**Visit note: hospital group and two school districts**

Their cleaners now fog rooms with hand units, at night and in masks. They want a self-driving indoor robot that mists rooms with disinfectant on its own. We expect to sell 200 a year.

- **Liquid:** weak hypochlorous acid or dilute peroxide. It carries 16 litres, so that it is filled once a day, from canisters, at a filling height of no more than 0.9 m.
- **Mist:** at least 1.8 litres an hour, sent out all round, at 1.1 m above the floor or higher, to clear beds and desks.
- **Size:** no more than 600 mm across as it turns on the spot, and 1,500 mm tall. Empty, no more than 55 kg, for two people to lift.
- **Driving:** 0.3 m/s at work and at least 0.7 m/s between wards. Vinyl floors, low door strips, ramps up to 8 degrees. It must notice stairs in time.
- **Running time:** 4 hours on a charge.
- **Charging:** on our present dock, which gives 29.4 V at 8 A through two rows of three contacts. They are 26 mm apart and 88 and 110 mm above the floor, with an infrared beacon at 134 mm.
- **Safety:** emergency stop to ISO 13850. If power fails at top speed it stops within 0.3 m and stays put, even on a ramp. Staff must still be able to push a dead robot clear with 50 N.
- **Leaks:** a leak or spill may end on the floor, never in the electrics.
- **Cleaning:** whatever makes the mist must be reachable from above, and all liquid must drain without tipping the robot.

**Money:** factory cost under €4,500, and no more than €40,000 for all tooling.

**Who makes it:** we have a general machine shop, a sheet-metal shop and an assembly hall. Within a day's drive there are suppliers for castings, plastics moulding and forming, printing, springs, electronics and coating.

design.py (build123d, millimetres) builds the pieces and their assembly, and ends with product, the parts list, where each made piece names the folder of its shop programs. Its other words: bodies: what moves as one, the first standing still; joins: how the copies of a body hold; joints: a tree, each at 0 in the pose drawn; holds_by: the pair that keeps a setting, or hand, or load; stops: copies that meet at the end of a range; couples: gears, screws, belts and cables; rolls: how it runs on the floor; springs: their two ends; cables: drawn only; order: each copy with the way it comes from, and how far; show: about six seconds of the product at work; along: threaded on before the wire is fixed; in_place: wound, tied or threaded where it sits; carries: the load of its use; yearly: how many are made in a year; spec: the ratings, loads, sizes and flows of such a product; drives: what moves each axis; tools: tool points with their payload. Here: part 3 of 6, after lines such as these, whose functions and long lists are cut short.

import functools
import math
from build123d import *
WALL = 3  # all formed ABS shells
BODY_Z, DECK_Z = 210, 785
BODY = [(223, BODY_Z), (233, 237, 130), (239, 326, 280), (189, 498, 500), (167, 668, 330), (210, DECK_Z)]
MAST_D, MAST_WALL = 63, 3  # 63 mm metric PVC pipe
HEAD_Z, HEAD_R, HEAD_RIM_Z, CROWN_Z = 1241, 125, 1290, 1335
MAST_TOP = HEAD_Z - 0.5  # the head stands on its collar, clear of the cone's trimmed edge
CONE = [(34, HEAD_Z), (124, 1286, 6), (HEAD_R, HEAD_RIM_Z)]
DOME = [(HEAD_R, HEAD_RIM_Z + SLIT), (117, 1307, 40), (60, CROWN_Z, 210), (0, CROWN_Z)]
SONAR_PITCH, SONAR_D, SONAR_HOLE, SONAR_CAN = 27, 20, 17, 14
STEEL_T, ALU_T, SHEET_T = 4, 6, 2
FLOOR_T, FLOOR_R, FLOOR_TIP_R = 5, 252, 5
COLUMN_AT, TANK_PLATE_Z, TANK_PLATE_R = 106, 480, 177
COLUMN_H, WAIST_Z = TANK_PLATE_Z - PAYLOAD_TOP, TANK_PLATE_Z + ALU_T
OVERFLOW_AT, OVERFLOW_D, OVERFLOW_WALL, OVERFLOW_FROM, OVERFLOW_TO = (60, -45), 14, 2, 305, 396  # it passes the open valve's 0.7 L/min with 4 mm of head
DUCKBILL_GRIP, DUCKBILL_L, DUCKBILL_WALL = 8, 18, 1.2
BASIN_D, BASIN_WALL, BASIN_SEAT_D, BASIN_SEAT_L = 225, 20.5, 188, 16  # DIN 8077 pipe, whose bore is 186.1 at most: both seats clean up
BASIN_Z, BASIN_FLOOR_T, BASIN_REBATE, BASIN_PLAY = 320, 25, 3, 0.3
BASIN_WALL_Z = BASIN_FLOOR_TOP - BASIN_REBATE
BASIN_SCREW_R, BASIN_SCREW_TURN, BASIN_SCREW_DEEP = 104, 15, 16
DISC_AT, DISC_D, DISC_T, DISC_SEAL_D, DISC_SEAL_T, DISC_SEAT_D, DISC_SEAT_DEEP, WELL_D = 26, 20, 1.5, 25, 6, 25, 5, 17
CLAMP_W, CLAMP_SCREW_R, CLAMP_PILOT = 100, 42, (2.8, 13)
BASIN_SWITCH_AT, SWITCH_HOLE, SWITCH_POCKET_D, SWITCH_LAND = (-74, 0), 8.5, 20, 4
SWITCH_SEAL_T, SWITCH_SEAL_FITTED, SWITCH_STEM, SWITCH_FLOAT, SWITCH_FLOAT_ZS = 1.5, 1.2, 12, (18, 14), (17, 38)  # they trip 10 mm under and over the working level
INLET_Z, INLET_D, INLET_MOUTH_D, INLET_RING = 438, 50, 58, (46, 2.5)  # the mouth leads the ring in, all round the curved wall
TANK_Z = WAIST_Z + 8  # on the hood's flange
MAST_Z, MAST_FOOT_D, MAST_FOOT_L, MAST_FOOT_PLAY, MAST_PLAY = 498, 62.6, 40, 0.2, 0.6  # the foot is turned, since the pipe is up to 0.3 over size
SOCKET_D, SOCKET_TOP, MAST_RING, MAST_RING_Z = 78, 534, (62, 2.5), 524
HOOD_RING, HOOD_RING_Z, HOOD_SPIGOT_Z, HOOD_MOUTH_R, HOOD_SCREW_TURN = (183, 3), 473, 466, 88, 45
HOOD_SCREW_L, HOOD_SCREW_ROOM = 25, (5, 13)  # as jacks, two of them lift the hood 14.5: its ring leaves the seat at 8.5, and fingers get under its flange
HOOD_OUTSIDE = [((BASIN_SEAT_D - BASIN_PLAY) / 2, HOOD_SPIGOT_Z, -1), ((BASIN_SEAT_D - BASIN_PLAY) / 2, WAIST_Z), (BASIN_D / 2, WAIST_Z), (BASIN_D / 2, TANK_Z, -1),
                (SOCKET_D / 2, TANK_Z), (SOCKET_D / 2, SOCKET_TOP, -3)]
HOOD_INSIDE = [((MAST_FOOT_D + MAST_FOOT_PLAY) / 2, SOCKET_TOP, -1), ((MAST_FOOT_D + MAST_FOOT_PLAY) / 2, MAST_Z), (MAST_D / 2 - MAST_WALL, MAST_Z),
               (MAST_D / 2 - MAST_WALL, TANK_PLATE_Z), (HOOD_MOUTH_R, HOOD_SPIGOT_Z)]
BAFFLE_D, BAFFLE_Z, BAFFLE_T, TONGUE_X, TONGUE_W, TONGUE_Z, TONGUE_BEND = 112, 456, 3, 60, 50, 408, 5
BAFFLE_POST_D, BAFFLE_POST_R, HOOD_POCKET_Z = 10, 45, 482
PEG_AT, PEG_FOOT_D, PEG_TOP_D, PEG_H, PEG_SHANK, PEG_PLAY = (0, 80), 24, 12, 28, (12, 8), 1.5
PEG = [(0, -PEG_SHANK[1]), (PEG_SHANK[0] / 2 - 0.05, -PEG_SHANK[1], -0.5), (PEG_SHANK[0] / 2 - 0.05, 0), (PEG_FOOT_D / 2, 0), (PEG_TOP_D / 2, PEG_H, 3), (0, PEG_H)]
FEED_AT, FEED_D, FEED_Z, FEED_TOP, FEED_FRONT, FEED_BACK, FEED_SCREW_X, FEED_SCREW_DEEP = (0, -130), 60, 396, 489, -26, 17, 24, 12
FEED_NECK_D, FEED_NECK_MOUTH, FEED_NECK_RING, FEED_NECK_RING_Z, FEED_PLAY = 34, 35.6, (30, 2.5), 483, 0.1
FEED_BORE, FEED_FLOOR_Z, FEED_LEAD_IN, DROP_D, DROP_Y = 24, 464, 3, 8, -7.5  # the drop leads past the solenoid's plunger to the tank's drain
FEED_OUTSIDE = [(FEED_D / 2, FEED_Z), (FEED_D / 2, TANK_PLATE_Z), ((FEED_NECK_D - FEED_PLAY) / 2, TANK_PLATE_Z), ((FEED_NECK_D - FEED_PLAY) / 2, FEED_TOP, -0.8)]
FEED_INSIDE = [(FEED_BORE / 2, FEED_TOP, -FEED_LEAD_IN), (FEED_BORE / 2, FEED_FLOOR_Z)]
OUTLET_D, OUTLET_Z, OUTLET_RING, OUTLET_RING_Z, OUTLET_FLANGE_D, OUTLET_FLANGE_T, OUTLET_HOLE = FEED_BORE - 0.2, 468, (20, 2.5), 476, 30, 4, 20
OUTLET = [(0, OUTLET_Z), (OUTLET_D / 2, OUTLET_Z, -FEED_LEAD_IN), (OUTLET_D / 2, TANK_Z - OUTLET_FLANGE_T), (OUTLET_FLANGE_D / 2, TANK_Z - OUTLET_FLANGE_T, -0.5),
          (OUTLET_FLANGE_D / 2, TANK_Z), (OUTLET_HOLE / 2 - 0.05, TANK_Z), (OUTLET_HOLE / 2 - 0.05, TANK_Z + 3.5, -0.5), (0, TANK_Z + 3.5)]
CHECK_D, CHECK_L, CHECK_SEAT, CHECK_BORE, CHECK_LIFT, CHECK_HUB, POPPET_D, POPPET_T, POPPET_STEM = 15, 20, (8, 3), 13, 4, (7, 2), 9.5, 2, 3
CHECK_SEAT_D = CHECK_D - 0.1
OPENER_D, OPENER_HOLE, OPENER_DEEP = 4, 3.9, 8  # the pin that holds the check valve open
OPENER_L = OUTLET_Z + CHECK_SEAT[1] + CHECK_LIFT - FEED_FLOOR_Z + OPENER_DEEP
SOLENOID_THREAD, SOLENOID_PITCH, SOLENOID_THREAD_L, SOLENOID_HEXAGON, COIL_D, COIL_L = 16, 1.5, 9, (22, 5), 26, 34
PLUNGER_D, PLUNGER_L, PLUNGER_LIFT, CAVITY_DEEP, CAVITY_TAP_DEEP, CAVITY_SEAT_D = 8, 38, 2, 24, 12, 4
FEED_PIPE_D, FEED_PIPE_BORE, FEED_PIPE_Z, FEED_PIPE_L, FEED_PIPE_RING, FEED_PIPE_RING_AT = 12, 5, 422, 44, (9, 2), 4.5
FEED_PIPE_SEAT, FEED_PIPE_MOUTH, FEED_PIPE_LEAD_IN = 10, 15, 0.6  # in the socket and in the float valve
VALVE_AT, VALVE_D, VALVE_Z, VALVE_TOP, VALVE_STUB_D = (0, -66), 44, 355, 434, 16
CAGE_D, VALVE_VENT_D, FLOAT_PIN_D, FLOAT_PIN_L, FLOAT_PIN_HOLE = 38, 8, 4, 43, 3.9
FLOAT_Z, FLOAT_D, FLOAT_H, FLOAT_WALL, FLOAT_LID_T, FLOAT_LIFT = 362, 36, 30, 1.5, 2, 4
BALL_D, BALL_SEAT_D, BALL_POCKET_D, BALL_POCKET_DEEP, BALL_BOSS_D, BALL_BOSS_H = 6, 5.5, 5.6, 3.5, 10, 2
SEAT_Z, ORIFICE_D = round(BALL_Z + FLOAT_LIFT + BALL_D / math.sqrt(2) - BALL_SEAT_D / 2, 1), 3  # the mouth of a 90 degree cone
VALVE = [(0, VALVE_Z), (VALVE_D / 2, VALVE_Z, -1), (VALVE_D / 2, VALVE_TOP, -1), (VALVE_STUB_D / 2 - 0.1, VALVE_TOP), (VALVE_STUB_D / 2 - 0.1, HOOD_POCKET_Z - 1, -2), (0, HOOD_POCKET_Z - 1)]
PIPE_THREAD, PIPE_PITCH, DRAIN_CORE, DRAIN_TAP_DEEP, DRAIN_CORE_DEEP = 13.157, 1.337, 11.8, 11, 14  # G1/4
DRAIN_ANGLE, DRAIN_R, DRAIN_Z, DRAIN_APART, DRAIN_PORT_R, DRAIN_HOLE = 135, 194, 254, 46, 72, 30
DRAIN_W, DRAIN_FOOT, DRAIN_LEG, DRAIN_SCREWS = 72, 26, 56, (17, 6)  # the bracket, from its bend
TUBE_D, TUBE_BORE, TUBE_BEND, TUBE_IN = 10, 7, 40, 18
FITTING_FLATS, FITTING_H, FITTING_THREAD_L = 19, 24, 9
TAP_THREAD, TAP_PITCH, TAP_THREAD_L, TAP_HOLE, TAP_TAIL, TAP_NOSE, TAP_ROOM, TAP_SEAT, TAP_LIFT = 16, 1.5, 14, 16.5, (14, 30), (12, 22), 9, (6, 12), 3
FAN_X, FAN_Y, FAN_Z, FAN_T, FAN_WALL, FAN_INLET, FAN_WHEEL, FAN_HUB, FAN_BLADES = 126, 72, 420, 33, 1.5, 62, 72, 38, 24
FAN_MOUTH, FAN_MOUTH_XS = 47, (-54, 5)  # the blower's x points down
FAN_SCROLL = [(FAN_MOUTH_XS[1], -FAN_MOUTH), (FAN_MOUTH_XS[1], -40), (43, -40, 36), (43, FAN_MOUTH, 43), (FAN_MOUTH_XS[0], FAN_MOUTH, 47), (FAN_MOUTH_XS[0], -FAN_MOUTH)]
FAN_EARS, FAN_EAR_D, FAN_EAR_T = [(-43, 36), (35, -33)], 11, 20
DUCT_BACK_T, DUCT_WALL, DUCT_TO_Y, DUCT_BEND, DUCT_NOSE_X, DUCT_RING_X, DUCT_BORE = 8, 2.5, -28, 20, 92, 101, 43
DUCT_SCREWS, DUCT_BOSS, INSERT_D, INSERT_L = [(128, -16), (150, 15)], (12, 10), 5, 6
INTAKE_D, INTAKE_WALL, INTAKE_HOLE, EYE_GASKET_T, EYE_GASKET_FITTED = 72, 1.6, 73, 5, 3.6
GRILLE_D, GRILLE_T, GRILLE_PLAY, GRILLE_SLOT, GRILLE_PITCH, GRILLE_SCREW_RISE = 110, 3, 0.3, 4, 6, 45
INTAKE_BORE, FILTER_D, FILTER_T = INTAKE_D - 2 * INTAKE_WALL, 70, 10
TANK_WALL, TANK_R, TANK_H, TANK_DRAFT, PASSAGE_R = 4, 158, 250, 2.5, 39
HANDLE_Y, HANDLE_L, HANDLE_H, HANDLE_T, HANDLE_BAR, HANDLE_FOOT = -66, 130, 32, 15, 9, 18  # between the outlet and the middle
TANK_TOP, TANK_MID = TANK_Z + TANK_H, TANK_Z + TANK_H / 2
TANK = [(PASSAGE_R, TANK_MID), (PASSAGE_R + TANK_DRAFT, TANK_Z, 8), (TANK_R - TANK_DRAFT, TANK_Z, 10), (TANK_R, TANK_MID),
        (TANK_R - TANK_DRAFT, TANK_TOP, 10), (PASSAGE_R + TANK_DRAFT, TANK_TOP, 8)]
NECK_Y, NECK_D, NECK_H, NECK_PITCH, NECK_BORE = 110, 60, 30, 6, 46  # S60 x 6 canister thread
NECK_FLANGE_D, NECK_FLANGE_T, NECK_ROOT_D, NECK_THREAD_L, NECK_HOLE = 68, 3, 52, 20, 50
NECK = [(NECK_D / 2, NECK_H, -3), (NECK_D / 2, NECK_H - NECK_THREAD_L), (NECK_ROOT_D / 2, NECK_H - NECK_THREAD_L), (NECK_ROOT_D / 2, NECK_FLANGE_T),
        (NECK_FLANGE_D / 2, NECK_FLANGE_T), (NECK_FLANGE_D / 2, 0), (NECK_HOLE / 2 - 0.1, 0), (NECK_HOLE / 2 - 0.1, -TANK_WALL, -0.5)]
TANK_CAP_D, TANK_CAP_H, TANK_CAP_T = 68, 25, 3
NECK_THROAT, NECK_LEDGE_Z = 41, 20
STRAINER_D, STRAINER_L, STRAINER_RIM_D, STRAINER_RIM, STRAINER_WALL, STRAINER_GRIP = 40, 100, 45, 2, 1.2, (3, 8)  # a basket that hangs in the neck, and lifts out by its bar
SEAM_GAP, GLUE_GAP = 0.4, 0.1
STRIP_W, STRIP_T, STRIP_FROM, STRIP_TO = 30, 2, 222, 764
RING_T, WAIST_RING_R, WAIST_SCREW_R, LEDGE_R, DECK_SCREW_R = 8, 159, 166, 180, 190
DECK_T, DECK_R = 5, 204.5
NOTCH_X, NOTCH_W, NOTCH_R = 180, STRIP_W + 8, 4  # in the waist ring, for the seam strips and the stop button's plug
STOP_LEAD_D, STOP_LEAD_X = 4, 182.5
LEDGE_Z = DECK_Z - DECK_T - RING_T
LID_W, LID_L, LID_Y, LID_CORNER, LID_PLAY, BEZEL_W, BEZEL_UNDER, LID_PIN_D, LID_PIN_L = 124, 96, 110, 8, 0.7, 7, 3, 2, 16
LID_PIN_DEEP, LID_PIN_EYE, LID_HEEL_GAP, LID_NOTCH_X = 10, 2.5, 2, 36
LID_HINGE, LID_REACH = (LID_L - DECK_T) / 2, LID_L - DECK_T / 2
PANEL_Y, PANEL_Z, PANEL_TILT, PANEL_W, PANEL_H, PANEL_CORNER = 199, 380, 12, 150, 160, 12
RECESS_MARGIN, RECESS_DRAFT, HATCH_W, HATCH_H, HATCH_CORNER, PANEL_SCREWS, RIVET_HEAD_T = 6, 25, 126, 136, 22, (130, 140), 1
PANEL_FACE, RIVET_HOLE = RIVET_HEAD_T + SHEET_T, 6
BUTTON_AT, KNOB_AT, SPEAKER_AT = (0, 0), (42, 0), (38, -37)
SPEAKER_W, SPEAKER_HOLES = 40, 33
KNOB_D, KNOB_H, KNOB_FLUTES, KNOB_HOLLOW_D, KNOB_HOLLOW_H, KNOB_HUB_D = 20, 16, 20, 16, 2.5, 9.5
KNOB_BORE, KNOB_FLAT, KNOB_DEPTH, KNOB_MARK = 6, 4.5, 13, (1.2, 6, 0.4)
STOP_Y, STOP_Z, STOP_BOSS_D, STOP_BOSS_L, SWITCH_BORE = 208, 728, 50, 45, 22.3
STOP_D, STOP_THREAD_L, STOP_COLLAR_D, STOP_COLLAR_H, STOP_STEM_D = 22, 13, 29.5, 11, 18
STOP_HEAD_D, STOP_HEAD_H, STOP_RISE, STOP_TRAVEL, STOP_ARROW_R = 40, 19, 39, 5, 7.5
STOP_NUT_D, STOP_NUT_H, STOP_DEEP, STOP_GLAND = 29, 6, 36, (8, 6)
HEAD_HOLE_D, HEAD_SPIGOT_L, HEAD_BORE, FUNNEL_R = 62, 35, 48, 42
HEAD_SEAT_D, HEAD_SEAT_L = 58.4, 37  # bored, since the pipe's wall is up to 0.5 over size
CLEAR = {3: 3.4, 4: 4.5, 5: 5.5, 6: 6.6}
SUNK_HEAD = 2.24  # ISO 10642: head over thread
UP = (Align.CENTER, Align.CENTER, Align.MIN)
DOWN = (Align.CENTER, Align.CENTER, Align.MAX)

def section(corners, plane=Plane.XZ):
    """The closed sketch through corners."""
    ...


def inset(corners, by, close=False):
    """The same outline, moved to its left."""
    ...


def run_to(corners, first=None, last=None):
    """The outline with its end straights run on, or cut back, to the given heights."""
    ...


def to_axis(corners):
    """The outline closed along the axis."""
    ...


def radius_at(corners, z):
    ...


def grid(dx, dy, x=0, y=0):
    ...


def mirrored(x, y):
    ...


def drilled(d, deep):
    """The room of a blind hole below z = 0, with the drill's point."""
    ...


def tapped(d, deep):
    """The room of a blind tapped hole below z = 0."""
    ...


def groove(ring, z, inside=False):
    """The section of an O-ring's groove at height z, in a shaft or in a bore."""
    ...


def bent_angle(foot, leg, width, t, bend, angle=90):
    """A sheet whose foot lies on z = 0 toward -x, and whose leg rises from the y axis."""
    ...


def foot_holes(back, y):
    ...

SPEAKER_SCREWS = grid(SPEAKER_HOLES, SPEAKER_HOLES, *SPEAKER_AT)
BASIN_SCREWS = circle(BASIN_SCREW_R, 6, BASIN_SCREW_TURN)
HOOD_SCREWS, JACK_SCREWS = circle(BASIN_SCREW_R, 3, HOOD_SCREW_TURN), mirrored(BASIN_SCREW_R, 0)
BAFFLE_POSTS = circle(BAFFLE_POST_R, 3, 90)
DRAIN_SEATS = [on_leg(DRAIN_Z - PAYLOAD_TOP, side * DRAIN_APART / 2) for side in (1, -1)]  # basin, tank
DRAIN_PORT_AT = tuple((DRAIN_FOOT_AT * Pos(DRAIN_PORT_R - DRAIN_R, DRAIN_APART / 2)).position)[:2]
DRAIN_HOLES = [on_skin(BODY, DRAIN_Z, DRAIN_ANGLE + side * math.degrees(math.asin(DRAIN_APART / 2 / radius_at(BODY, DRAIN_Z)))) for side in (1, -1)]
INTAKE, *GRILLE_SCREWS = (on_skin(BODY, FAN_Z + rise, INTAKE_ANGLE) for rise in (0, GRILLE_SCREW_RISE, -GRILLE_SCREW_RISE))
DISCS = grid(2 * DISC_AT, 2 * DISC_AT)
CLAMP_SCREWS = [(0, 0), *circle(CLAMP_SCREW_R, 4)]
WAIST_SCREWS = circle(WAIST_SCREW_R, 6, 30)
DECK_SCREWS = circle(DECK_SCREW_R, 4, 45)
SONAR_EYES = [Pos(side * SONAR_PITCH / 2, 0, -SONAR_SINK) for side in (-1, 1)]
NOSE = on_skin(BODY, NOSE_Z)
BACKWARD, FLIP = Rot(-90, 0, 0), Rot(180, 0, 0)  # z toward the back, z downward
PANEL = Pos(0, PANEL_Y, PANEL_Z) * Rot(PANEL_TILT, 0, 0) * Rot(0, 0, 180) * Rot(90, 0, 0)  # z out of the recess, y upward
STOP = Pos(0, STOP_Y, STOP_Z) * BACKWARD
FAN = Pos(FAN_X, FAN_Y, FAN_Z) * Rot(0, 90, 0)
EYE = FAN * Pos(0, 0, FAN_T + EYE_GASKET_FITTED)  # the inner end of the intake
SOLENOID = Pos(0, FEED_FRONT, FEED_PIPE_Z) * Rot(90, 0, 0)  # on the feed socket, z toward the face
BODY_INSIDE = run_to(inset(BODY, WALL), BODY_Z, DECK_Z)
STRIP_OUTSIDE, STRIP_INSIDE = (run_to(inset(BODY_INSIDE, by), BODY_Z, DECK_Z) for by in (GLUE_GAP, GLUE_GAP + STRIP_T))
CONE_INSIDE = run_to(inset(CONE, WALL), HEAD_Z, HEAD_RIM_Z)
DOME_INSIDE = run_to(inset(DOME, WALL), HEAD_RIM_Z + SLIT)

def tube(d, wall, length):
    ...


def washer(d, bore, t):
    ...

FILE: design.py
def make_duckbill():
    """Stretched over the overflow's end, which is z = 0: it lets liquid out, and keeps the fog in."""
    with BuildPart() as valve:
        for wall, mode in ((DUCKBILL_WALL, Mode.ADD), (0, Mode.SUBTRACT)):
            lips = section([(-OVERFLOW_D / 2 - wall, DUCKBILL_GRIP), (-OVERFLOW_D / 2 - wall, 0), (-wall - 0.05, -DUCKBILL_L), (wall + 0.05, -DUCKBILL_L),
                            (OVERFLOW_D / 2 + wall, 0), (OVERFLOW_D / 2 + wall, DUCKBILL_GRIP)])
            with BuildPart(mode=mode):
                extrude(lips, amount=OVERFLOW_D, both=True)
                Cylinder(OVERFLOW_D / 2 + wall - 0.1, 2 * DUCKBILL_L, mode=Mode.INTERSECT)
    return valve.part


# ======== Atomiser

def make_basin_floor():
    with BuildPart() as floor:
        Cylinder(BASIN_D / 2, BASIN_FLOOR_T - BASIN_REBATE, align=UP)
        Cylinder((BASIN_SEAT_D - BASIN_PLAY) / 2, BASIN_FLOOR_T, align=UP)
        with Locations(*[(x, y, BASIN_FLOOR_T) for x, y in DISCS]):  # each disc's lead and plug pass its hole
            CounterBoreHole(WELL_D / 2, DISC_SEAT_D / 2, DISC_SEAT_DEEP)
        with Locations(*[(x, y, BASIN_FLOOR_T) for x, y in CLAMP_SCREWS]):
            add(drilled(*CLAMP_PILOT), mode=Mode.SUBTRACT)
        with Locations(BASIN_SWITCH_AT):
            Hole(SWITCH_HOLE / 2)
            Cylinder(SWITCH_POCKET_D / 2, BASIN_FLOOR_T - SWITCH_LAND, align=UP, mode=Mode.SUBTRACT)
        with Locations(OVERFLOW_AT):
            Hole(OVERFLOW_D / 2)
        with Locations(DRAIN_PORT_AT):  # G1/4 from below
            Hole(DRAIN_CORE / 2)
            Cylinder(PIPE_THREAD / 2, DRAIN_TAP_DEEP, align=UP, mode=Mode.SUBTRACT)
    return floor.part


def make_basin_wall():
    height, bore, seat = TANK_PLATE_Z - BASIN_WALL_Z, BASIN_D / 2 - BASIN_WALL, BASIN_SEAT_D / 2
    with BuildPart() as wall:
        revolve(section([(seat, 0, -0.5), (BASIN_D / 2, 0), (BASIN_D / 2, height), (seat, height, -1), (seat, height - BASIN_SEAT_L), (bore, height - BASIN_SEAT_L - seat + bore),
                         (bore, BASIN_REBATE + 1 + seat - bore), (seat, BASIN_REBATE + 1)]), Axis.Z)
        with Locations(*[(x, y, height) for x, y in BASIN_SCREWS]):
            add(tapped(5, BASIN_SCREW_DEEP), mode=Mode.SUBTRACT)
        with Locations(Pos(BASIN_D / 2, 0, INLET_Z - BASIN_WALL_Z) * Rot(0, 90, 0)):
            CounterSinkHole(INLET_D / 2, INLET_MOUTH_D / 2, 2 * BASIN_WALL, 90)
        with Locations(*[(x, y, height) for x, y in HOOD_SCREWS]):
            add(drilled(*HOOD_SCREW_ROOM), mode=Mode.SUBTRACT)
        with Locations(Pos(0, -BASIN_D / 2, FEED_PIPE_Z - BASIN_WALL_Z) * BACKWARD):
            Cylinder(FEED_PIPE_D / 2, 2 * BASIN_WALL, align=UP, mode=Mode.SUBTRACT)
    return wall.part


def make_hood():
    with BuildPart() as hood:
        revolve(section(HOOD_OUTSIDE + HOOD_INSIDE), Axis.Z)
        revolve(groove(HOOD_RING, HOOD_RING_Z), Axis.Z, mode=Mode.SUBTRACT)
        revolve(groove(MAST_RING, MAST_RING_Z, inside=True), Axis.Z, mode=Mode.SUBTRACT)
        for d, places in ((VALVE_STUB_D, [VALVE_AT]), (BAFFLE_POST_D, BAFFLE_POSTS)):
            with Locations(*[Pos(x, y, HOOD_SPIGOT_Z) * FLIP for x, y in places]):
                add(drilled(d, HOOD_POCKET_Z - HOOD_SPIGOT_Z), mode=Mode.SUBTRACT)
        with Locations((*PEG_AT, TANK_Z)):
            add(drilled(PEG_SHANK[0], PEG_SHANK[1] + 1), mode=Mode.SUBTRACT)
        with Locations(*[(x, y, TANK_Z) for x, y in HOOD_SCREWS]):
            CounterSinkHole(CLEAR[4] / 2, SUNK_HEAD * 4 / 2, counter_sink_angle=90)
        with Locations(*[(x, y, TANK_Z) for x, y in JACK_SCREWS]):  # M4: two of its screws jack the hood out
            Hole(4 / 2)
    return hood.part


def make_baffle():
    """Its underside is z = 0; the tongue hangs in front of the air inlet."""
    tongue = [(0, BAFFLE_T), (TONGUE_X, BAFFLE_T, TONGUE_BEND + BAFFLE_T), (TONGUE_X, TONGUE_Z - BAFFLE_Z)]
    with BuildPart() as baffle:
        Cylinder(BAFFLE_D / 2, BAFFLE_T, align=UP)
        with Locations((TONGUE_X - TONGUE_BEND - BAFFLE_T, 0)):
            Box(BAFFLE_D, TONGUE_W, BAFFLE_T, align=(Align.MIN, Align.CENTER, Align.MIN), mode=Mode.SUBTRACT)
        extrude(section(tongue + inset(tongue, -BAFFLE_T)[::-1]), amount=TONGUE_W / 2, both=True)
        with Locations(*BAFFLE_POSTS):
            Hole(BAFFLE_POST_D / 2)
    return baffle.part


def make_baffle_post():
    with BuildPart() as post:
        Cylinder(BAFFLE_POST_D / 2, HOOD_POCKET_Z - BAFFLE_Z, align=UP)
    return post.part


def make_tank_peg():
    with BuildPart() as peg:
        revolve(section(PEG), Axis.Z)
    return peg.part


def make_disc_clamp():
    with BuildPart() as clamp:
        with BuildSketch():
            RectangleRounded(CLAMP_W, CLAMP_W, 20)
            with Locations(*DISCS):
                Circle(WELL_D / 2, mode=Mode.SUBTRACT)
            with Locations(*CLAMP_SCREWS):
                Circle(4 / 2, mode=Mode.SUBTRACT)
        extrude(amount=SHEET_T)
    return clamp.part


def make_piezo_disc():
    with BuildPart() as disc:
        Cylinder(DISC_D / 2, DISC_T)
    return disc.part


def make_disc_seal():
    with BuildPart() as seal:
        Cylinder(DISC_SEAL_D / 2, DISC_SEAL_T)
        fillet(seal.edges().filter_by(GeomType.CIRCLE), 1)
        Hole(WELL_D / 2)
        Cylinder(DISC_D / 2, DISC_T, mode=Mode.SUBTRACT)
    return seal.part


def make_level_switch():
    """The flange's underside is z = 0."""
    top = SWITCH_FLOAT_ZS[-1] + SWITCH_FLOAT[1] + 5
    with BuildPart() as switch:
        revolve(section([(0, -SWITCH_STEM), (4, -SWITCH_STEM, -0.6), (4, 0), (8, 0), (8, 3), (4, 3), (4, top), (6, top), (6, top + 1.5), (0, top + 1.5)]), Axis.Z)
        with Locations(*[(0, 0, z) for z in SWITCH_FLOAT_ZS]):
            Cylinder(SWITCH_FLOAT[0] / 2, SWITCH_FLOAT[1], align=UP)
    return switch.part


def make_switch_seal():
    return tube(16, 4, SWITCH_SEAL_T)


def make_drain_seal():
    return washer(FITTING_FLATS, 13.2, SWITCH_SEAL_T)


def pipe_seat():
    """The room for the feed pipe's end below z = 0, with a lead-in for its ring."""
    with BuildPart() as seat:
        add(drilled(FEED_PIPE_D, FEED_PIPE_SEAT))
        Cone(FEED_PIPE_D / 2, FEED_PIPE_MOUTH / 2, (FEED_PIPE_MOUTH - FEED_PIPE_D) / 2, align=DOWN)
    return seat.part


def make_feed_socket():
    with BuildPart() as socket:
        revolve(section(to_axis(FEED_OUTSIDE + FEED_INSIDE)), Axis.Z)
        revolve(groove(FEED_NECK_RING, FEED_NECK_RING_Z), Axis.Z, mode=Mode.SUBTRACT)
        with Locations((0, (FEED_FRONT + FEED_BACK) / 2, FEED_Z)):  # flats
            Box(2 * FEED_D, FEED_BACK - FEED_FRONT, FEED_TOP - FEED_Z, align=UP, mode=Mode.INTERSECT)
        with Locations((0, 0, FEED_FLOOR_Z)):
            Cylinder(OPENER_HOLE / 2, OPENER_DEEP, align=DOWN, mode=Mode.SUBTRACT)
        with Locations(Pos(0, DROP_Y, FEED_Z) * FLIP):  # G1/4 for the tank's drain
            add(drilled(DROP_D, FEED_FLOOR_Z - FEED_Z + 1), mode=Mode.SUBTRACT)
            add(drilled(DRAIN_CORE, DRAIN_CORE_DEEP), mode=Mode.SUBTRACT)
            Cylinder(PIPE_THREAD / 2, DRAIN_TAP_DEEP, align=DOWN, mode=Mode.SUBTRACT)
        with Locations(SOLENOID):  # M16 x 1.5; the plunger shuts on the cavity's floor
            Cylinder(SOLENOID_THREAD / 2, CAVITY_TAP_DEEP, align=DOWN, mode=Mode.SUBTRACT)
            CounterBoreHole(CAVITY_SEAT_D / 2, (SOLENOID_THREAD - SOLENOID_PITCH) / 2, CAVITY_DEEP)
        with Locations(Pos(0, FEED_BACK, FEED_PIPE_Z) * BACKWARD):
            add(pipe_seat(), mode=Mode.SUBTRACT)
        with Locations(*[(x, y, TANK_PLATE_Z) for x, y in mirrored(FEED_SCREW_X, 0)]):
            add(tapped(4, FEED_SCREW_DEEP), mode=Mode.SUBTRACT)
    return socket.part


def make_opener_pin():
    with BuildPart() as pin:
        Cylinder(OPENER_D / 2, OPENER_L, align=UP)
    return pin.part


def make_feed_pipe():
    """Welded through the basin's wall."""
    outside = (FEED_PIPE_D - FEED_PLAY) / 2
    with BuildPart() as pipe:
        revolve(section([(FEED_PIPE_BORE / 2, 0), (outside, 0, -FEED_PIPE_LEAD_IN), (outside, FEED_PIPE_L, -FEED_PIPE_LEAD_IN), (FEED_PIPE_BORE / 2, FEED_PIPE_L)]), Axis.Z)
        for z in (FEED_PIPE_RING_AT, FEED_PIPE_L - FEED_PIPE_RING_AT):
            revolve(groove(FEED_PIPE_RING, z), Axis.Z, mode=Mode.SUBTRACT)
    return pipe.part


def make_solenoid_coil():
    """Its hexagon seats on z = 0, with a seal of its own."""
    flats, hexagon = SOLENOID_HEXAGON
    with BuildPart() as coil:
        revolve(section([(0, -SOLENOID_THREAD_L), (SOLENOID_THREAD / 2, -SOLENOID_THREAD_L, -0.9), (SOLENOID_THREAD / 2, hexagon), (COIL_D / 2, hexagon), (COIL_D / 2, COIL_L, 2), (0, COIL_L)]), Axis.Z)
        with BuildSketch():
            RegularPolygon(flats / 2, 6, major_radius=False)
        extrude(amount=hexagon)
        with Locations((-COIL_D / 2, 0, COIL_L / 2)):  # lead socket
            Box(12, 10, 10)
        with Locations((0, 0, -CAVITY_DEEP)):
            Cylinder(PLUNGER_D / 2 + 0.1, PLUNGER_L + PLUNGER_LIFT, align=UP, mode=Mode.SUBTRACT)
    return coil.part


def make_solenoid_plunger():
    """Shut, as its spring holds it without power."""
    with BuildPart() as plunger:
        with Locations((0, 0, -CAVITY_DEEP)):
            Cylinder(PLUNGER_D / 2, PLUNGER_L, align=UP)
    return plunger.part


def make_valve_body():
    with BuildPart() as valve:
        revolve(section(VALVE), Axis.Z)
        with Locations(Pos(0, -VALVE_D / 2, FEED_PIPE_Z) * Rot(90, 0, 0)):
            add(pipe_seat(), mode=Mode.SUBTRACT)
            add(drilled(FEED_PIPE_BORE, VALVE_D / 2 + ORIFICE_D), mode=Mode.SUBTRACT)
        with Locations(Pos(0, 0, VALVE_Z) * FLIP):
            CounterSinkHole(CAGE_D / 2, CAGE_D / 2 + 1, SEAT_Z - VALVE_Z, 90)
        with Locations(Pos(0, 0, SEAT_Z) * FLIP):
            CounterSinkHole(ORIFICE_D / 2, BALL_SEAT_D / 2, FEED_PIPE_Z - SEAT_Z, 90)
        for d, z in ((VALVE_VENT_D, SEAT_Z - VALVE_VENT_D), (FLOAT_PIN_HOLE, FLOAT_Z - FLOAT_PIN_D / 2)):
            with Locations(Pos(0, 0, z) * Rot(0, 90, 0)):
                Hole(d / 2)
    return valve.part


def make_float_pin():
    """It keeps the float in its cage."""
    with BuildPart() as pin:
        Cylinder(FLOAT_PIN_D / 2, FLOAT_PIN_L)
    return pin.part


def make_float_cup():
    with BuildPart() as cup:
        Cylinder(FLOAT_D / 2, FLOAT_H, align=UP)
        chamfer(cup.edges().group_by(Axis.Z)[0], 0.5)
        with Locations((0, 0, FLOAT_WALL)):
            Cylinder(FLOAT_D / 2 - FLOAT_WALL, FLOAT_H, align=UP, mode=Mode.SUBTRACT)
    return cup.part


def make_float_lid():
    with BuildPart() as lid:
        Cylinder(FLOAT_D / 2, FLOAT_LID_T, align=UP)
        Cylinder(FLOAT_D / 2 - FLOAT_WALL - 0.05, FLOAT_LID_T, align=DOWN)
        Cylinder(BALL_BOSS_D / 2, FLOAT_LID_T + BALL_BOSS_H, align=UP)
        with Locations((0, 0, FLOAT_LID_T + BALL_BOSS_H)):
            Hole(BALL_POCKET_D / 2, BALL_POCKET_DEEP)
    return lid.part


def make_valve_ball():
    """Squeezed into the float's lid; the lift is too short for it to get out."""
    with BuildPart() as ball:
        Sphere(BALL_D / 2)
    return ball.part


def make_air_duct():
    """An elbow from the blower's mouth into the basin's wall, with a back plate that carries the blower."""
    back_x, mouth_y = FAN_X - DUCT_BACK_T, FAN_Y - FAN_MOUTH
    top, bottom = (FAN_Z - x for x in FAN_MOUTH_XS)
    with BuildPart() as duct:
        elbow = [(back_x, mouth_y), (FAN_X + FAN_T + 1, mouth_y), (FAN_X + FAN_T + 1, DUCT_TO_Y, DUCT_BEND), (back_x, DUCT_TO_Y)]
        extrude(section(elbow, Plane.XY.offset(INLET_Z - INLET_D / 2 - 1)), amount=top - INLET_Z + INLET_D / 2 + 2, dir=(0, 0, 1))
        with BuildSketch(Plane(FAN)):
            with Locations(*FAN_EARS, (-30, -FAN_MOUTH), (-8, -FAN_MOUTH)):
                Circle(FAN_EAR_D / 2 + 1)
            make_hull()
        extrude(amount=-DUCT_BACK_T)
        with Locations(Pos(DUCT_NOSE_X, 0, INLET_Z) * Rot(0, 90, 0)):
            with BuildPart(mode=Mode.PRIVATE) as spigot:
                revolve(section([(0, 0), (INLET_D / 2 - 0.2, 0, -1), (INLET_D / 2 - 0.2, back_x - DUCT_NOSE_X), (0, back_x - DUCT_NOSE_X)]), Axis.Z)
                revolve(groove(INLET_RING, DUCT_RING_X - DUCT_NOSE_X), Axis.Z, mode=Mode.SUBTRACT)
            add(spigot.part)
        near, far = FAN_X + FAN_WALL, FAN_X + FAN_T - FAN_WALL
        passage = [(near, mouth_y), (far, mouth_y), (far, DUCT_TO_Y + DUCT_WALL, DUCT_BEND - DUCT_WALL), (near, DUCT_TO_Y + DUCT_WALL)]
        extrude(section(passage, Plane.XY.offset(bottom + FAN_WALL)), amount=top - bottom - 2 * FAN_WALL, dir=(0, 0, 1), mode=Mode.SUBTRACT)
        with Locations(Pos(DUCT_NOSE_X, 0, INLET_Z) * Rot(0, 90, 0)):
            Cylinder(DUCT_BORE / 2, near + 1 - DUCT_NOSE_X, align=UP, mode=Mode.SUBTRACT)
        with Locations(*[FAN * Pos(x, y) for x, y in FAN_EARS]):  # for M4 inserts
            Cylinder(INSERT_D / 2, DUCT_BACK_T, align=DOWN, mode=Mode.SUBTRACT)
        with Locations(*[(x, y, TANK_PLATE_Z) for x, y in DUCT_SCREWS]):  # hangers
            Cylinder(DUCT_BOSS[0] / 2, DUCT_BOSS[1], align=DOWN)
            Cylinder(INSERT_D / 2, INSERT_L + 2, align=DOWN, mode=Mode.SUBTRACT)
    return duct.part


def make_fan_frame():
    """The scroll. Air comes in against z and leaves toward -y."""
    with BuildPart() as frame:
        extrude(section(FAN_SCROLL, Plane.XY), amount=FAN_T, dir=(0, 0, 1))
        with Locations(*FAN_EARS):
            Cylinder(FAN_EAR_D / 2, FAN_EAR_T, align=UP)
            Hole(CLEAR[4] / 2)
        extrude(section(inset(FAN_SCROLL, FAN_WALL), Plane.XY.offset(FAN_WALL)), amount=FAN_T - 2 * FAN_WALL, dir=(0, 0, 1), mode=Mode.SUBTRACT)
        with Locations((0, 0, FAN_T)):
            Hole(FAN_INLET / 2, FAN_WALL)
        Cylinder(4, FAN_T / 2, align=UP)  # spindle
    return frame.part


def make_fan_rotor():
    low, high = FAN_WALL + 0.5, FAN_T - FAN_WALL - 1
    with BuildPart() as rotor:
        revolve(section([(4.05, low), (FAN_WHEEL / 2, low), (FAN_WHEEL / 2, low + 1.5), (FAN_HUB / 2, low + 1.5), (FAN_HUB / 2, FAN_T / 2 + 4, 3), (0, FAN_T / 2 + 4),
                         (0, FAN_T / 2 + 0.2), (4.05, FAN_T / 2 + 0.2)]), Axis.Z)
        with Locations((0, 0, low)):
            with PolarLocations(FAN_WHEEL / 2 - 4, FAN_BLADES):
                Box(7, 1, high - low, rotation=(0, 0, 30), align=UP)
    return rotor.part


def make_intake_grille():
    """Two screws free it, and the filter comes out with it."""
    back, face = (section(to_axis(inset(BODY, -by))) for by in (GRILLE_PLAY, GRILLE_PLAY + GRILLE_T))
    with BuildPart(mode=Mode.PRIVATE) as room:
        with Locations(EYE * Pos(0, 0, INTAKE_WALL)):
            Cylinder(INTAKE_BORE / 2, INTAKE_D, align=UP)
        revolve(back, Axis.Z, mode=Mode.INTERSECT)
    with BuildPart() as grille:
        with Locations(INTAKE):
            Cylinder(GRILLE_D / 2, GRILLE_D / 2)
        revolve(back, Axis.Z, mode=Mode.SUBTRACT)  # the flange follows the shell
        with Locations(EYE):
            Cylinder(INTAKE_D / 2, INTAKE_D, align=UP)
            Cylinder(FAN_INLET / 2, INTAKE_WALL, align=UP, mode=Mode.SUBTRACT)  # its lip keeps the filter in
        revolve(face, Axis.Z, mode=Mode.INTERSECT)
        add(room.part, mode=Mode.SUBTRACT)
        with BuildSketch(Plane(EYE).offset(FILTER_T)):
            with GridLocations(GRILLE_PITCH, 0, int(INTAKE_BORE / GRILLE_PITCH), 1):
                Rectangle(GRILLE_SLOT, INTAKE_BORE)
            Circle(INTAKE_BORE / 2 - 0.5, mode=Mode.INTERSECT)
            Rectangle(INTAKE_BORE, GRILLE_PITCH - GRILLE_SLOT, mode=Mode.SUBTRACT)
        extrude(amount=INTAKE_D, mode=Mode.SUBTRACT)
        with Locations(*GRILLE_SCREWS):  # it seats on the rivet nuts' heads
            Cylinder(CLEAR[4] / 2, 3 * GRILLE_T, mode=Mode.SUBTRACT)
            Cylinder(RIVET_HOLE, 2 * RIVET_HEAD_T, mode=Mode.SUBTRACT)
    return grille.part


def make_air_filter():
    """Open-cell foam, 20 pores an inch."""
    with BuildPart() as pad:
        Cylinder(FILTER_D / 2, FILTER_T, align=UP)
    return pad.part


def make_eye_gasket():
    return washer(INTAKE_D, FAN_INLET, EYE_GASKET_T)


# ======== Drains

def make_drain_bracket():
    with BuildPart() as bracket:
        add(bent_angle(DRAIN_FOOT, DRAIN_LEG, DRAIN_W, SHEET_T, SHEET_T))
        with Locations(*DRAIN_SEATS):
            Cylinder(TAP_HOLE / 2, SHEET_T, align=UP, mode=Mode.SUBTRACT)
        with Locations(*foot_holes(*DRAIN_SCREWS)):
            Hole(CLEAR[4] / 2)
    return bracket.part


def make_drain_fitting():
    """G1/4 male below z = 0; the tube goes in from above."""
    with BuildPart() as fitting:
        revolve(section([(0, -FITTING_THREAD_L), (PIPE_THREAD / 2, -FITTING_THREAD_L, -0.8), (PIPE_THREAD / 2, 0), (8.4, 0), (8.4, FITTING_H - 3, -0.6), (7, FITTING_H - 3), (7, FITTING_H),
                         (0, FITTING_H)]), Axis.Z)
        with BuildSketch():
            RegularPolygon(FITTING_FLATS / 2, 6, major_radius=False)
        extrude(amount=5.5)
        with Locations((0, 0, FITTING_H)):
            CounterBoreHole(TUBE_BORE / 2, TUBE_D / 2, TUBE_IN)
    return fitting.part


def drain_tube(port, tap, *corners):
    """From a fitting straight down, and then level, round corners, into a coupling."""
    start, end = (port * Pos(0, 0, FITTING_H - TUBE_IN)).position, (tap * Pos(0, 0, TUBE_IN - TAP_TAIL[1])).position
    with BuildPart() as hose:
        with BuildLine():
            FilletPolyline(start, *[(x, y, DRAIN_Z) for x, y in ((start.X, start.Y), *corners)], end, radius=TUBE_BEND)
        with BuildSketch(Plane(start)):
            Circle(TUBE_D / 2)
            Circle(TUBE_BORE / 2, mode=Mode.SUBTRACT)
        sweep()
    return hose.part


def make_drain_pipe():
    return drain_tube(DRAIN_PORTS[0], TAPS[0])


def make_tank_drain_pipe():
    return drain_tube(DRAIN_PORTS[1], TAPS[1], (0, DRAIN_APART / 2 / math.cos(math.radians(DRAIN_ANGLE))))


def make_tap_body():
    """Its hexagon seats on z = 0; the tube goes in from below."""
    (tail, tail_l), (nose, nose_l), (seat, seat_z) = TAP_TAIL, TAP_NOSE, TAP_SEAT
    with BuildPart() as body:
        revolve(section([(0, -tail_l), (tail / 2, -tail_l, -0.5), (tail / 2, -TAP_THREAD_L), (TAP_THREAD / 2, -TAP_THREAD_L, -0.9), (TAP_THREAD / 2, 0), (nose / 2, 0),
                         (nose / 2, nose_l, -1), (0, nose_l)]), Axis.Z)
        with BuildSketch():
            RegularPolygon(10, 6, major_radius=False)
        extrude(amount=4)
        with Locations((0, 0, nose_l - 6)):  # groove for the socket's latch
            Torus(nose / 2, 1, mode=Mode.SUBTRACT)
        with Locations(Pos(0, 0, -tail_l) * FLIP):
            CounterBoreHole(seat / 2, TUBE_D / 2, TUBE_IN)
        Cylinder(TAP_ROOM / 2, seat_z, align=UP, mode=Mode.SUBTRACT)
    return body.part


def make_tap_poppet():
    """Shut, as its spring holds it; the hose's socket pushes its stem in."""
    with BuildPart() as poppet:
        with Locations((0, 0, TAP_SEAT[1])):
            Cylinder(TAP_SEAT[0] / 2 + 0.5, 2, align=DOWN)
            Cylinder(1, TAP_NOSE[1] - TAP_SEAT[1] - 1, align=UP)
        with Locations(Pos(0, 0, TAP_LIFT), Pos(0, 0, TAP_LIFT) * Rot(0, 0, 90)):  # fins guide it, and end its lift
            Box(TAP_ROOM - 0.5, 1, TAP_SEAT[1] - TAP_LIFT - 2, align=UP)
    return poppet.part


def make_drain_plug():
    """A rubber blank for its hole in the shell, whose outside is z = 0."""
    neck = DRAIN_HOLE / 2
    with BuildPart() as plug:
        revolve(section([(0, 2.5), (neck + 3, 2.5, 1.5), (neck + 3, 0), (neck, 0), (neck, -WALL), (neck + 1.5, -WALL), (neck - 0.5, -WALL - 3), (neck - 3, -WALL - 3), (neck - 3, 0), (0, 0)]), Axis.Z)
    return plug.part


# ======== Tank

@functools.cache
def tank_body(wall=0):
    """The tank's outside, or with a wall its room."""
    with BuildPart() as tank:
        revolve(section(inset(TANK, wall, close=True)), Axis.Z)
        with BuildPart(mode=Mode.PRIVATE) as room:
            revolve(section(to_axis(run_to(inset(PEG[3:], -PEG_PLAY - wall), 0))), Axis.Z)
        with Locations((*PEG_AT, TANK_Z)):
            add(room.part, mode=Mode.SUBTRACT)
    return tank.part


def make_tank():
    with BuildPart() as tank:
        add(tank_body())
        add(tank_body(TANK_WALL), mode=Mode.SUBTRACT)
        with Locations((0, NECK_Y, TANK_TOP)):
            Cylinder(NECK_HOLE / 2, 3 * TANK_WALL, mode=Mode.SUBTRACT)
        with Locations((*FEED_AT, TANK_Z)):
            Cylinder(OUTLET_HOLE / 2, 3 * TANK_WALL, mode=Mode.SUBTRACT)
    return tank.part


def make_tank_handle():
    """Flat: y is the height. Both feet are welded to the tank."""
    outside, inside, under = HANDLE_L / 2, HANDLE_L / 2 - HANDLE_FOOT, HANDLE_H - HANDLE_BAR
    with BuildPart() as handle:
        extrude(section([(outside, 0), (outside, HANDLE_H, 14), (-outside, HANDLE_H, 14), (-outside, 0), (-inside, 0), (-inside, under, 8), (inside, under, 8), (inside, 0)], Plane.XY),
                amount=HANDLE_T, dir=(0, 0, 1))
    return handle.part


def make_filler_neck():
    """Spin-welded to the tank."""
    with BuildPart() as neck:
        revolve(section([(NECK_BORE / 2, NECK_H), *NECK, (NECK_THROAT / 2, -TANK_WALL), (NECK_THROAT / 2, NECK_LEDGE_Z), (NECK_BORE / 2, NECK_LEDGE_Z)]), Axis.Z)
    return neck.part


def make_strainer():
    """Its rim stands on z = 0. The mesh in its windows is left out"""
    inside = STRAINER_D / 2 - STRAINER_WALL
    with BuildPart() as strainer:
        revolve(section([(inside, STRAINER_RIM), (STRAINER_RIM_D / 2, STRAINER_RIM), (STRAINER_RIM_D / 2, 0), (STRAINER_D / 2, 0), (STRAINER_D / 2, -STRAINER_L), (0, -STRAINER_L),
                         (0, STRAINER_WALL - STRAINER_L), (inside, STRAINER_WALL - STRAINER_L)]), Axis.Z)
        with Locations(Pos(0, 0, -STRAINER_L / 2 - 8), Pos(0, 0, -STRAINER_L / 2 - 8) * Rot(0, 0, 90)):
            Box(STRAINER_D, 1.2 * inside, STRAINER_L - 24, mode=Mode.SUBTRACT)
        Box(STRAINER_D, *STRAINER_GRIP, align=UP)
    return strainer.part


def make_tank_outlet():
    with BuildPart() as outlet:
        revolve(section(OUTLET), Axis.Z)
        revolve(groove(OUTLET_RING, OUTLET_RING_Z), Axis.Z, mode=Mode.SUBTRACT)
        with Locations(Pos(0, 0, OUTLET_Z) * FLIP):  # the check valve is pressed in from below
            CounterBoreHole(CHECK_BORE / 2, CHECK_SEAT_D / 2, CHECK_L)
    return outlet.part


def make_check_cage():
    (seat, seat_t), (hub, hub_t) = CHECK_SEAT, CHECK_HUB
    with BuildPart() as cage:
        revolve(section([(seat / 2, 0), (CHECK_D / 2, 0), (CHECK_D / 2, CHECK_L, -0.4), (CHECK_BORE / 2, CHECK_L), (CHECK_BORE / 2, seat_t), (seat / 2, seat_t)]), Axis.Z)
        with BuildSketch(Plane.XY.offset(CHECK_L)):  # the bridge that guides the stem and seats the spring
            Circle(hub / 2)
            Rectangle(CHECK_BORE + 1, hub_t)
            Circle(POPPET_STEM / 2 + 0.1, mode=Mode.SUBTRACT)
        extrude(amount=-hub_t)
    return cage.part


def make_check_poppet():
    """Held open by the socket's pin."""
    with BuildPart() as poppet:
        with Locations((0, 0, CHECK_SEAT[1] + CHECK_LIFT)):
            Cylinder(POPPET_D / 2, POPPET_T, align=UP)
            Cylinder(POPPET_STEM / 2, CHECK_L - CHECK_SEAT[1], align=UP)
    return poppet.part


def make_check_spring():
    return tube(CHECK_HUB[0] - 1, 0.5, CHECK_L - CHECK_HUB[1] - CHECK_SEAT[1] - CHECK_LIFT - POPPET_T)

def make_tank_cap():
    """Its ceiling is z = 0."""
    with BuildPart() as cap:
        revolve(section([(0.75, TANK_CAP_T), (TANK_CAP_D / 2, TANK_CAP_T, 2), (TANK_CAP_D / 2, TANK_CAP_T - TANK_CAP_H), (NECK_D / 2, TANK_CAP_T - TANK_CAP_H),
                         (NECK_D / 2, 0), (0.75, 0)]), Axis.Z)  # vented at the centre
        with PolarLocations(TANK_CAP_D / 2 + 1, 18):
            Cylinder(2.5, 2 * TANK_CAP_H, mode=Mode.SUBTRACT)
    return cap.part


# ======== Body shell

@functools.cache
def body_half(wall=0, beyond=0, recess=False):
    """The solid half of the body toward +y, a wall inside its skin, run on beyond both rims."""
    outline = run_to(inset(BODY, wall), BODY_Z - beyond, DECK_Z + beyond)
    with BuildPart() as half:
        revolve(section(to_axis(outline)), Axis.Z, 180)
        if recess:
            grow = RECESS_MARGIN + wall * math.tan(math.radians(45 - RECESS_DRAFT / 2))
            with BuildPart(mode=Mode.PRIVATE) as pocket:
                with BuildSketch(Plane(PANEL).offset(-wall)):
                    RectangleRounded(PANEL_W + 2 * grow, PANEL_H + 2 * grow, PANEL_CORNER + grow)
                extrude(amount=45 + wall, taper=-RECESS_DRAFT)
                fillet(pocket.faces().sort_by(Axis(PANEL))[0].edges(), 3 + wall)
            add(pocket.part, mode=Mode.SUBTRACT)
            fillet([edge for edge in half.edges() if edge.geom_type == GeomType.BSPLINE], 2 * WALL - wall)  # the rim
            with BuildPart(mode=Mode.PRIVATE) as boss:
                flank = [(STOP_BOSS_D / 2 + STOP_BOSS_L * math.tan(math.radians(RECESS_DRAFT)), -STOP_BOSS_L), (STOP_BOSS_D / 2, 0, 2 * WALL), (0, 0)]
                revolve(section(to_axis(inset(flank, wall))), Axis.Z)
            with Locations(STOP):
                add(boss.part)
            fillet([edge for edge in half.edges(Select.NEW) if edge.geom_type == GeomType.BSPLINE], 2 * WALL + wall)  # the boss's root
    return half.part


def make_front_shell():
    """The seam to the rear shell is filled and sanded."""
    with BuildPart() as shell:
        add(body_half(), rotation=(0, 0, 180))
        revolve(section(to_axis(run_to(BODY_INSIDE, BODY_Z - 1, DECK_Z + 1))), Axis.Z, mode=Mode.SUBTRACT)
        split(bisect_by=Plane.XZ.offset(SEAM_GAP / 2))
        with Locations(*[NOSE * eye for eye in SONAR_EYES]):
            Cylinder(SONAR_HOLE / 2, 4 * WALL, mode=Mode.SUBTRACT)
    return shell.part


def make_rear_shell():
    with BuildPart() as shell:
        add(body_half(recess=True))  # the recess for the controls and the boss for the stop button
        add(body_half(WALL, 1, True), mode=Mode.SUBTRACT)
        split(bisect_by=Plane.ZX.offset(SEAM_GAP / 2))
        with BuildSketch(Plane(PANEL)):
            RectangleRounded(HATCH_W, HATCH_H, HATCH_CORNER)
            with Locations(*grid(*PANEL_SCREWS)):
                Circle(RIVET_HOLE / 2)
        extrude(amount=2 * WALL, both=True, mode=Mode.SUBTRACT)
        with Locations(STOP):
            Cylinder(SWITCH_BORE / 2, 4 * WALL, mode=Mode.SUBTRACT)
        for d, places in ((DRAIN_HOLE, DRAIN_HOLES), (RIVET_HOLE, GRILLE_SCREWS)):
            with Locations(*places):
                Cylinder(d / 2, 4 * WALL, mode=Mode.SUBTRACT)
        with Locations(EYE):
            Cylinder(INTAKE_HOLE / 2, INTAKE_D, align=UP, mode=Mode.SUBTRACT)
    return shell.part


def make_seam_strip():
    """On the +x seam."""
    with BuildPart() as strip:
        revolve(section(STRIP_OUTSIDE + STRIP_INSIDE[::-1]), Axis.Z)
        with Locations((0, 0, STRIP_FROM)):
            Box(FLOOR_R, STRIP_W, STRIP_TO - STRIP_FROM, align=(Align.MIN, Align.CENTER, Align.MIN), mode=Mode.INTERSECT)
    return strip.part


def ring_radii(z):
    """The lower and upper radius of a ring that is glued into the body from height z."""
    return [radius_at(BODY_INSIDE, height) - GLUE_GAP for height in (z, z + RING_T)]


def ring_blank(z, bore_r):
    foot, top = ring_radii(z)
    with BuildPart() as ring:
        revolve(section([(bore_r, 0), (foot, 0), (top, RING_T), (bore_r, RING_T)]), Axis.Z)
    return ring.part


def make_waist_ring():
    with BuildPart() as ring:
        add(ring_blank(WAIST_Z, WAIST_RING_R))
        with BuildSketch():  # notches for the seam strips
            with Locations((NOTCH_X + 10, 0), (-NOTCH_X - 10, 0)):
                RectangleRounded(20, NOTCH_W, NOTCH_R)
        extrude(amount=RING_T, mode=Mode.SUBTRACT)
        with Locations(*WAIST_SCREWS):
            Hole(CLEAR[4] / 2)
    return ring.part


def notch_filling():
    """The room of the waist ring's notch at +x, round its seam strip."""
    with BuildPart() as filling:
        with BuildSketch(Plane.XY.offset(WAIST_Z)):
            with Locations((NOTCH_X + 10, 0)):
                RectangleRounded(20 - GLUE_GAP, NOTCH_W - GLUE_GAP, NOTCH_R)
        extrude(amount=RING_T)
        revolve(section(to_axis(STRIP_OUTSIDE)), Axis.Z, mode=Mode.INTERSECT)
        add(make_seam_strip(), mode=Mode.SUBTRACT)
    return filling.part


def make_seam_sealant():
    return notch_filling()


def make_lead_sealant():
    with BuildPart() as sealant:
        add(notch_filling())
        with Locations((STOP_LEAD_X, 0, WAIST_Z)):
            Cylinder(STOP_LEAD_D / 2, RING_T, align=UP, mode=Mode.SUBTRACT)
    return sealant.part


def make_deck_ledge():
    with BuildPart() as ledge:
        add(ring_blank(LEDGE_Z, LEDGE_R))
        with Locations(*DECK_SCREWS):  # for M4 inserts
            Hole(INSERT_D / 2)
    return ledge.part


def make_deck():
    with BuildPart() as deck:
        with BuildSketch():
            Circle(DECK_R)
            Circle((MAST_D + 2 * MAST_PLAY) / 2, mode=Mode.SUBTRACT)
            with Locations((0, LID_Y)):
                RectangleRounded(LID_W + 2 * BEZEL_W + 0.4, LID_L + 2 * BEZEL_W + 0.4, LID_CORNER + 0.2, mode=Mode.SUBTRACT)
        extrude(amount=DECK_T)
        with Locations(*[(x, y, DECK_T) for x, y in DECK_SCREWS]):
            CounterSinkHole(CLEAR[4] / 2, SUNK_HEAD * 4 / 2, counter_sink_angle=90)
    return deck.part


def lid_outline(side, front, back):
    """The lid from above, grown at its sides, its free edge and its hinge edge, which is at +y."""
    x, near, far = LID_W / 2 + side, -LID_L / 2 - front, LID_L / 2 + back
    return section([(x, far), (-x, far), (-x, near, LID_CORNER + side), (x, near, LID_CORNER + side)], Plane.XY)


def make_lid_bezel():
    with BuildPart() as bezel:
        with BuildSketch():
            RectangleRounded(LID_W + 2 * BEZEL_W, LID_L + 2 * BEZEL_W, LID_CORNER)
        extrude(amount=DECK_T)
        with BuildSketch():  # flange under the deck
            RectangleRounded(LID_W + 2 * BEZEL_W + 6, LID_L + 2 * BEZEL_W + 6, LID_CORNER + 12)
        extrude(amount=-BEZEL_UNDER)
        extrude(lid_outline(LID_PLAY, LID_PLAY, LID_HEEL_GAP), amount=DECK_T, dir=(0, 0, 1), mode=Mode.SUBTRACT)
        extrude(lid_outline(-3, -3, LID_HEEL_GAP), amount=BEZEL_UNDER, dir=(0, 0, -1), mode=Mode.SUBTRACT)
        with Locations((0, LID_HINGE + LID_HEEL_GAP / 2, 0)):  # room for the lid's heel
            Box(LID_W + 2 * LID_PLAY, DECK_T + LID_HEEL_GAP, 2 * BEZEL_UNDER, mode=Mode.SUBTRACT)
        with Locations(Pos(0, LID_HINGE, DECK_T / 2) * Rot(0, 90, 0)):
            Cylinder(LID_PIN_EYE / 2, 2 * LID_W, mode=Mode.SUBTRACT)
    return bezel.part


def make_lid():
    with BuildPart() as lid:
        extrude(lid_outline(0, 0, -DECK_T / 2), amount=DECK_T, dir=(0, 0, 1))
        with Locations(Pos(0, LID_HINGE, DECK_T / 2) * Rot(0, 90, 0)):
            Cylinder(DECK_T / 2, LID_W)
            with Locations((0, 0, LID_W / 2), (0, 0, -LID_W / 2)):
                Cylinder(LID_PIN_D / 2, 2 * LID_PIN_DEEP, mode=Mode.SUBTRACT)
        with Locations((LID_NOTCH_X, 2 - LID_L / 2), (-LID_NOTCH_X, 2 - LID_L / 2)):  # finger notches
            Hole(12)
    return lid.part


# ======== Control panel: the panel's outer face is z = 0 for all that it carries

def make_control_panel():
    with BuildPart() as panel:
        with BuildSketch():
            RectangleRounded(PANEL_W, PANEL_H, PANEL_CORNER)
            with Locations(BUTTON_AT):  # 22 mm panel switch
                Circle(SWITCH_BORE / 2, mode=Mode.SUBTRACT)
            with Locations(KNOB_AT):
                Circle(7.3 / 2, mode=Mode.SUBTRACT)
            with Locations(SPEAKER_AT):
                with GridLocations(6, 0, 4, 1):
                    SlotOverall(24, 3, rotation=90, mode=Mode.SUBTRACT)
        extrude(amount=SHEET_T)
        with Locations(*grid(*PANEL_SCREWS)):
            Hole(CLEAR[4] / 2)
        with Locations(*SPEAKER_SCREWS):
            Hole(CLEAR[3] / 2)
    return panel.part


def make_stop_body():
    with BuildPart() as body:
        Cylinder(STOP_COLLAR_D / 2, STOP_COLLAR_H, align=UP)
        fillet(body.edges().group_by(Axis.Z)[-1], 1.2)
        Cylinder(STOP_D / 2, STOP_THREAD_L, align=DOWN)
        with Locations((0, 0, STOP_COLLAR_H)):  # the head's stem slides here
            Hole(STOP_STEM_D / 2 + 0.15, STOP_TRAVEL + 1)
    return body.part


def make_stop_head():
    with BuildPart() as head:
        with Locations((0, 0, STOP_RISE)):
            Cylinder(STOP_HEAD_D / 2, STOP_HEAD_H, align=DOWN)
        fillet(head.edges().group_by(Axis.Z)[-1], STOP_HEAD_H / 2)
        fillet(head.edges().group_by(Axis.Z)[0], 1.5)
        with Locations((0, 0, STOP_COLLAR_H - 0.8)):
            Cylinder(STOP_STEM_D / 2, STOP_HEAD_H, align=UP)
        with BuildSketch(Plane.XY.offset(STOP_RISE)):  # arrows that show the way to turn
            for angle in (0, 120, 240):
                SlotArc(CenterArc((0, 0), STOP_ARROW_R, angle, 60), 1.4)
            with PolarLocations(STOP_ARROW_R, 3):
                RegularPolygon(2.8, 3, rotation=30)
        extrude(amount=-0.7, mode=Mode.SUBTRACT)
    return head.part


def make_stop_nut():
    with BuildPart() as nut:
        with BuildSketch(Plane.XY.offset(-WALL)):
            Circle(STOP_NUT_D / 2)
            with PolarLocations(STOP_NUT_D / 2, 12):
                Circle(1.4, mode=Mode.SUBTRACT)
            Circle(STOP_D / 2, mode=Mode.SUBTRACT)
        extrude(amount=-STOP_NUT_H)
    return nut.part


def make_stop_contacts():
    """A sealed block on the body's end, with its lead toward -x."""
    with BuildPart() as contacts:
        with BuildSketch(Plane.XY.offset(-STOP_THREAD_L)):
            RectangleRounded(STOP_COLLAR_D, STOP_COLLAR_D, 4)
        extrude(amount=STOP_THREAD_L - STOP_DEEP)
        with Locations(Pos(-STOP_COLLAR_D / 2, 0, STOP_GLAND[0] / 2 + 1 - STOP_DEEP) * Rot(0, -90, 0)):
            Cylinder(STOP_GLAND[0] / 2, STOP_GLAND[1], align=UP)
    return contacts.part


def make_switch_nut():
    with BuildPart() as nut:
        Cylinder(14.5, 5, align=DOWN)
        with PolarLocations(14.5, 12):
            Hole(1.4)
        Hole(11)
    return nut.part


def make_power_button():
    with BuildPart() as button:
        revolve(section([(0, -30), (9, -30), (9, -16), (11, -16), (11, 0), (12.5, 0), (12.5, 2.2, -1), (8.8, 2.2), (8.8, 1), (8.5, 1), (8.5, 2.5, 0.5), (0, 2.5)]), Axis.Z)
        with Locations((-4, 0, -30), (4, 0, -30)):  # solder tabs
            Box(2.8, 0.5, 7, align=DOWN)
    return button.part


def make_potentiometer():
    with BuildPart() as body:
        revolve(section([(0, -10.5), (8.25, -10.5, 0.8), (8.25, -SHEET_T), (3.5, -SHEET_T), (3.5, 5), (3.05, 5), (3.05, -3), (0, -3)]), Axis.Z)
        with Locations((10, 0, -5)):  # lugs
            Box(12, 14, 2)
    return body.part


def make_potentiometer_nut():
    with BuildPart() as nut:
        with BuildSketch():
            RegularPolygon(5, 6, major_radius=False)
            Circle(3.5, mode=Mode.SUBTRACT)
        extrude(amount=2.5)
    return nut.part


def make_potentiometer_shaft():
    with BuildPart() as shaft:
        revolve(section([(0, -2.9), (3, -2.9), (3, 16, -0.5), (0, 16)]), Axis.Z)
        with Locations((0, 2.5, 16)):
            Box(6, 2, KNOB_DEPTH - KNOB_HOLLOW_H, align=DOWN, mode=Mode.SUBTRACT)
    return shaft.part


def make_knob():
    with BuildPart() as knob:
        revolve(section([(0, 0), (KNOB_D / 2, 0), (KNOB_D / 2, KNOB_H, -0.8), (0, KNOB_H)]), Axis.Z)
        with BuildSketch(Plane.XY.offset(3)):
            with PolarLocations(KNOB_D / 2 + 0.25, KNOB_FLUTES, 180 / KNOB_FLUTES):
                Circle(1.2)
        extrude(amount=KNOB_H, mode=Mode.SUBTRACT)
        Cylinder(KNOB_HOLLOW_D / 2, KNOB_HOLLOW_H, align=UP, mode=Mode.SUBTRACT)  # it covers the shaft's nut
        with BuildSketch():
            Circle(KNOB_HOLLOW_D / 2)
            Circle(KNOB_HUB_D / 2, mode=Mode.SUBTRACT)
        extrude(amount=KNOB_H - 2.5, mode=Mode.SUBTRACT)
        with BuildSketch():  # 6 mm D shaft
            Circle(KNOB_BORE / 2)
            with Locations((0, KNOB_FLAT)):
                Rectangle(KNOB_BORE, KNOB_BORE, mode=Mode.SUBTRACT)
        extrude(amount=KNOB_DEPTH, mode=Mode.SUBTRACT)
        add(make_knob_mark(), mode=Mode.SUBTRACT)
    return knob.part


def make_knob_mark():
    with BuildPart() as mark:
        with Locations((0, KNOB_D / 4, KNOB_H)):
            Box(*KNOB_MARK, align=DOWN)
    return mark.part


def make_speaker():
    """Its flange lies behind z = 0."""
    with BuildPart() as speaker:
        with BuildSketch():
            RectangleRounded(SPEAKER_W, SPEAKER_W, 3)
            with Locations(*grid(SPEAKER_HOLES, SPEAKER_HOLES)):
                Circle(3.2 / 2, mode=Mode.SUBTRACT)
        extrude(amount=-2)
        revolve(section([(0, -2), (18, -2), (15, -9), (15, -19, -0.5), (0, -19)]), Axis.Z)  # basket and magnet
        revolve(section([(0, 0), (16.5, 0), (6, -5), (0, -3)]), Axis.Z, mode=Mode.SUBTRACT)  # cone
    return speaker.part


# ======== Mast and head

def make_mast():
    outside, inside, length = MAST_D / 2, MAST_D / 2 - MAST_WALL, MAST_TOP - MAST_Z
    with BuildPart() as mast:
        revolve(section([(inside, 0), (MAST_FOOT_D / 2, 0, -1), (MAST_FOOT_D / 2, MAST_FOOT_L), (outside, MAST_FOOT_L + 1), (outside, length), (HEAD_SEAT_D / 2, length, -0.5),
                         (HEAD_SEAT_D / 2, length - HEAD_SEAT_L), (inside, length - HEAD_SEAT_L - 0.5)]), Axis.Z)
    return mast.part


def make_head_cone():
    with BuildPart() as cone:
        revolve(section(CONE + CONE_INSIDE[::-1]), Axis.Z)
        with Locations((0, 0, HEAD_Z)):
            Hole(HEAD_HOLE_D / 2)
    return cone.part


def make_head_dome():
    with BuildPart() as dome:
        revolve(section(DOME + DOME_INSIDE[::-1]), Axis.Z)
    return dome.part
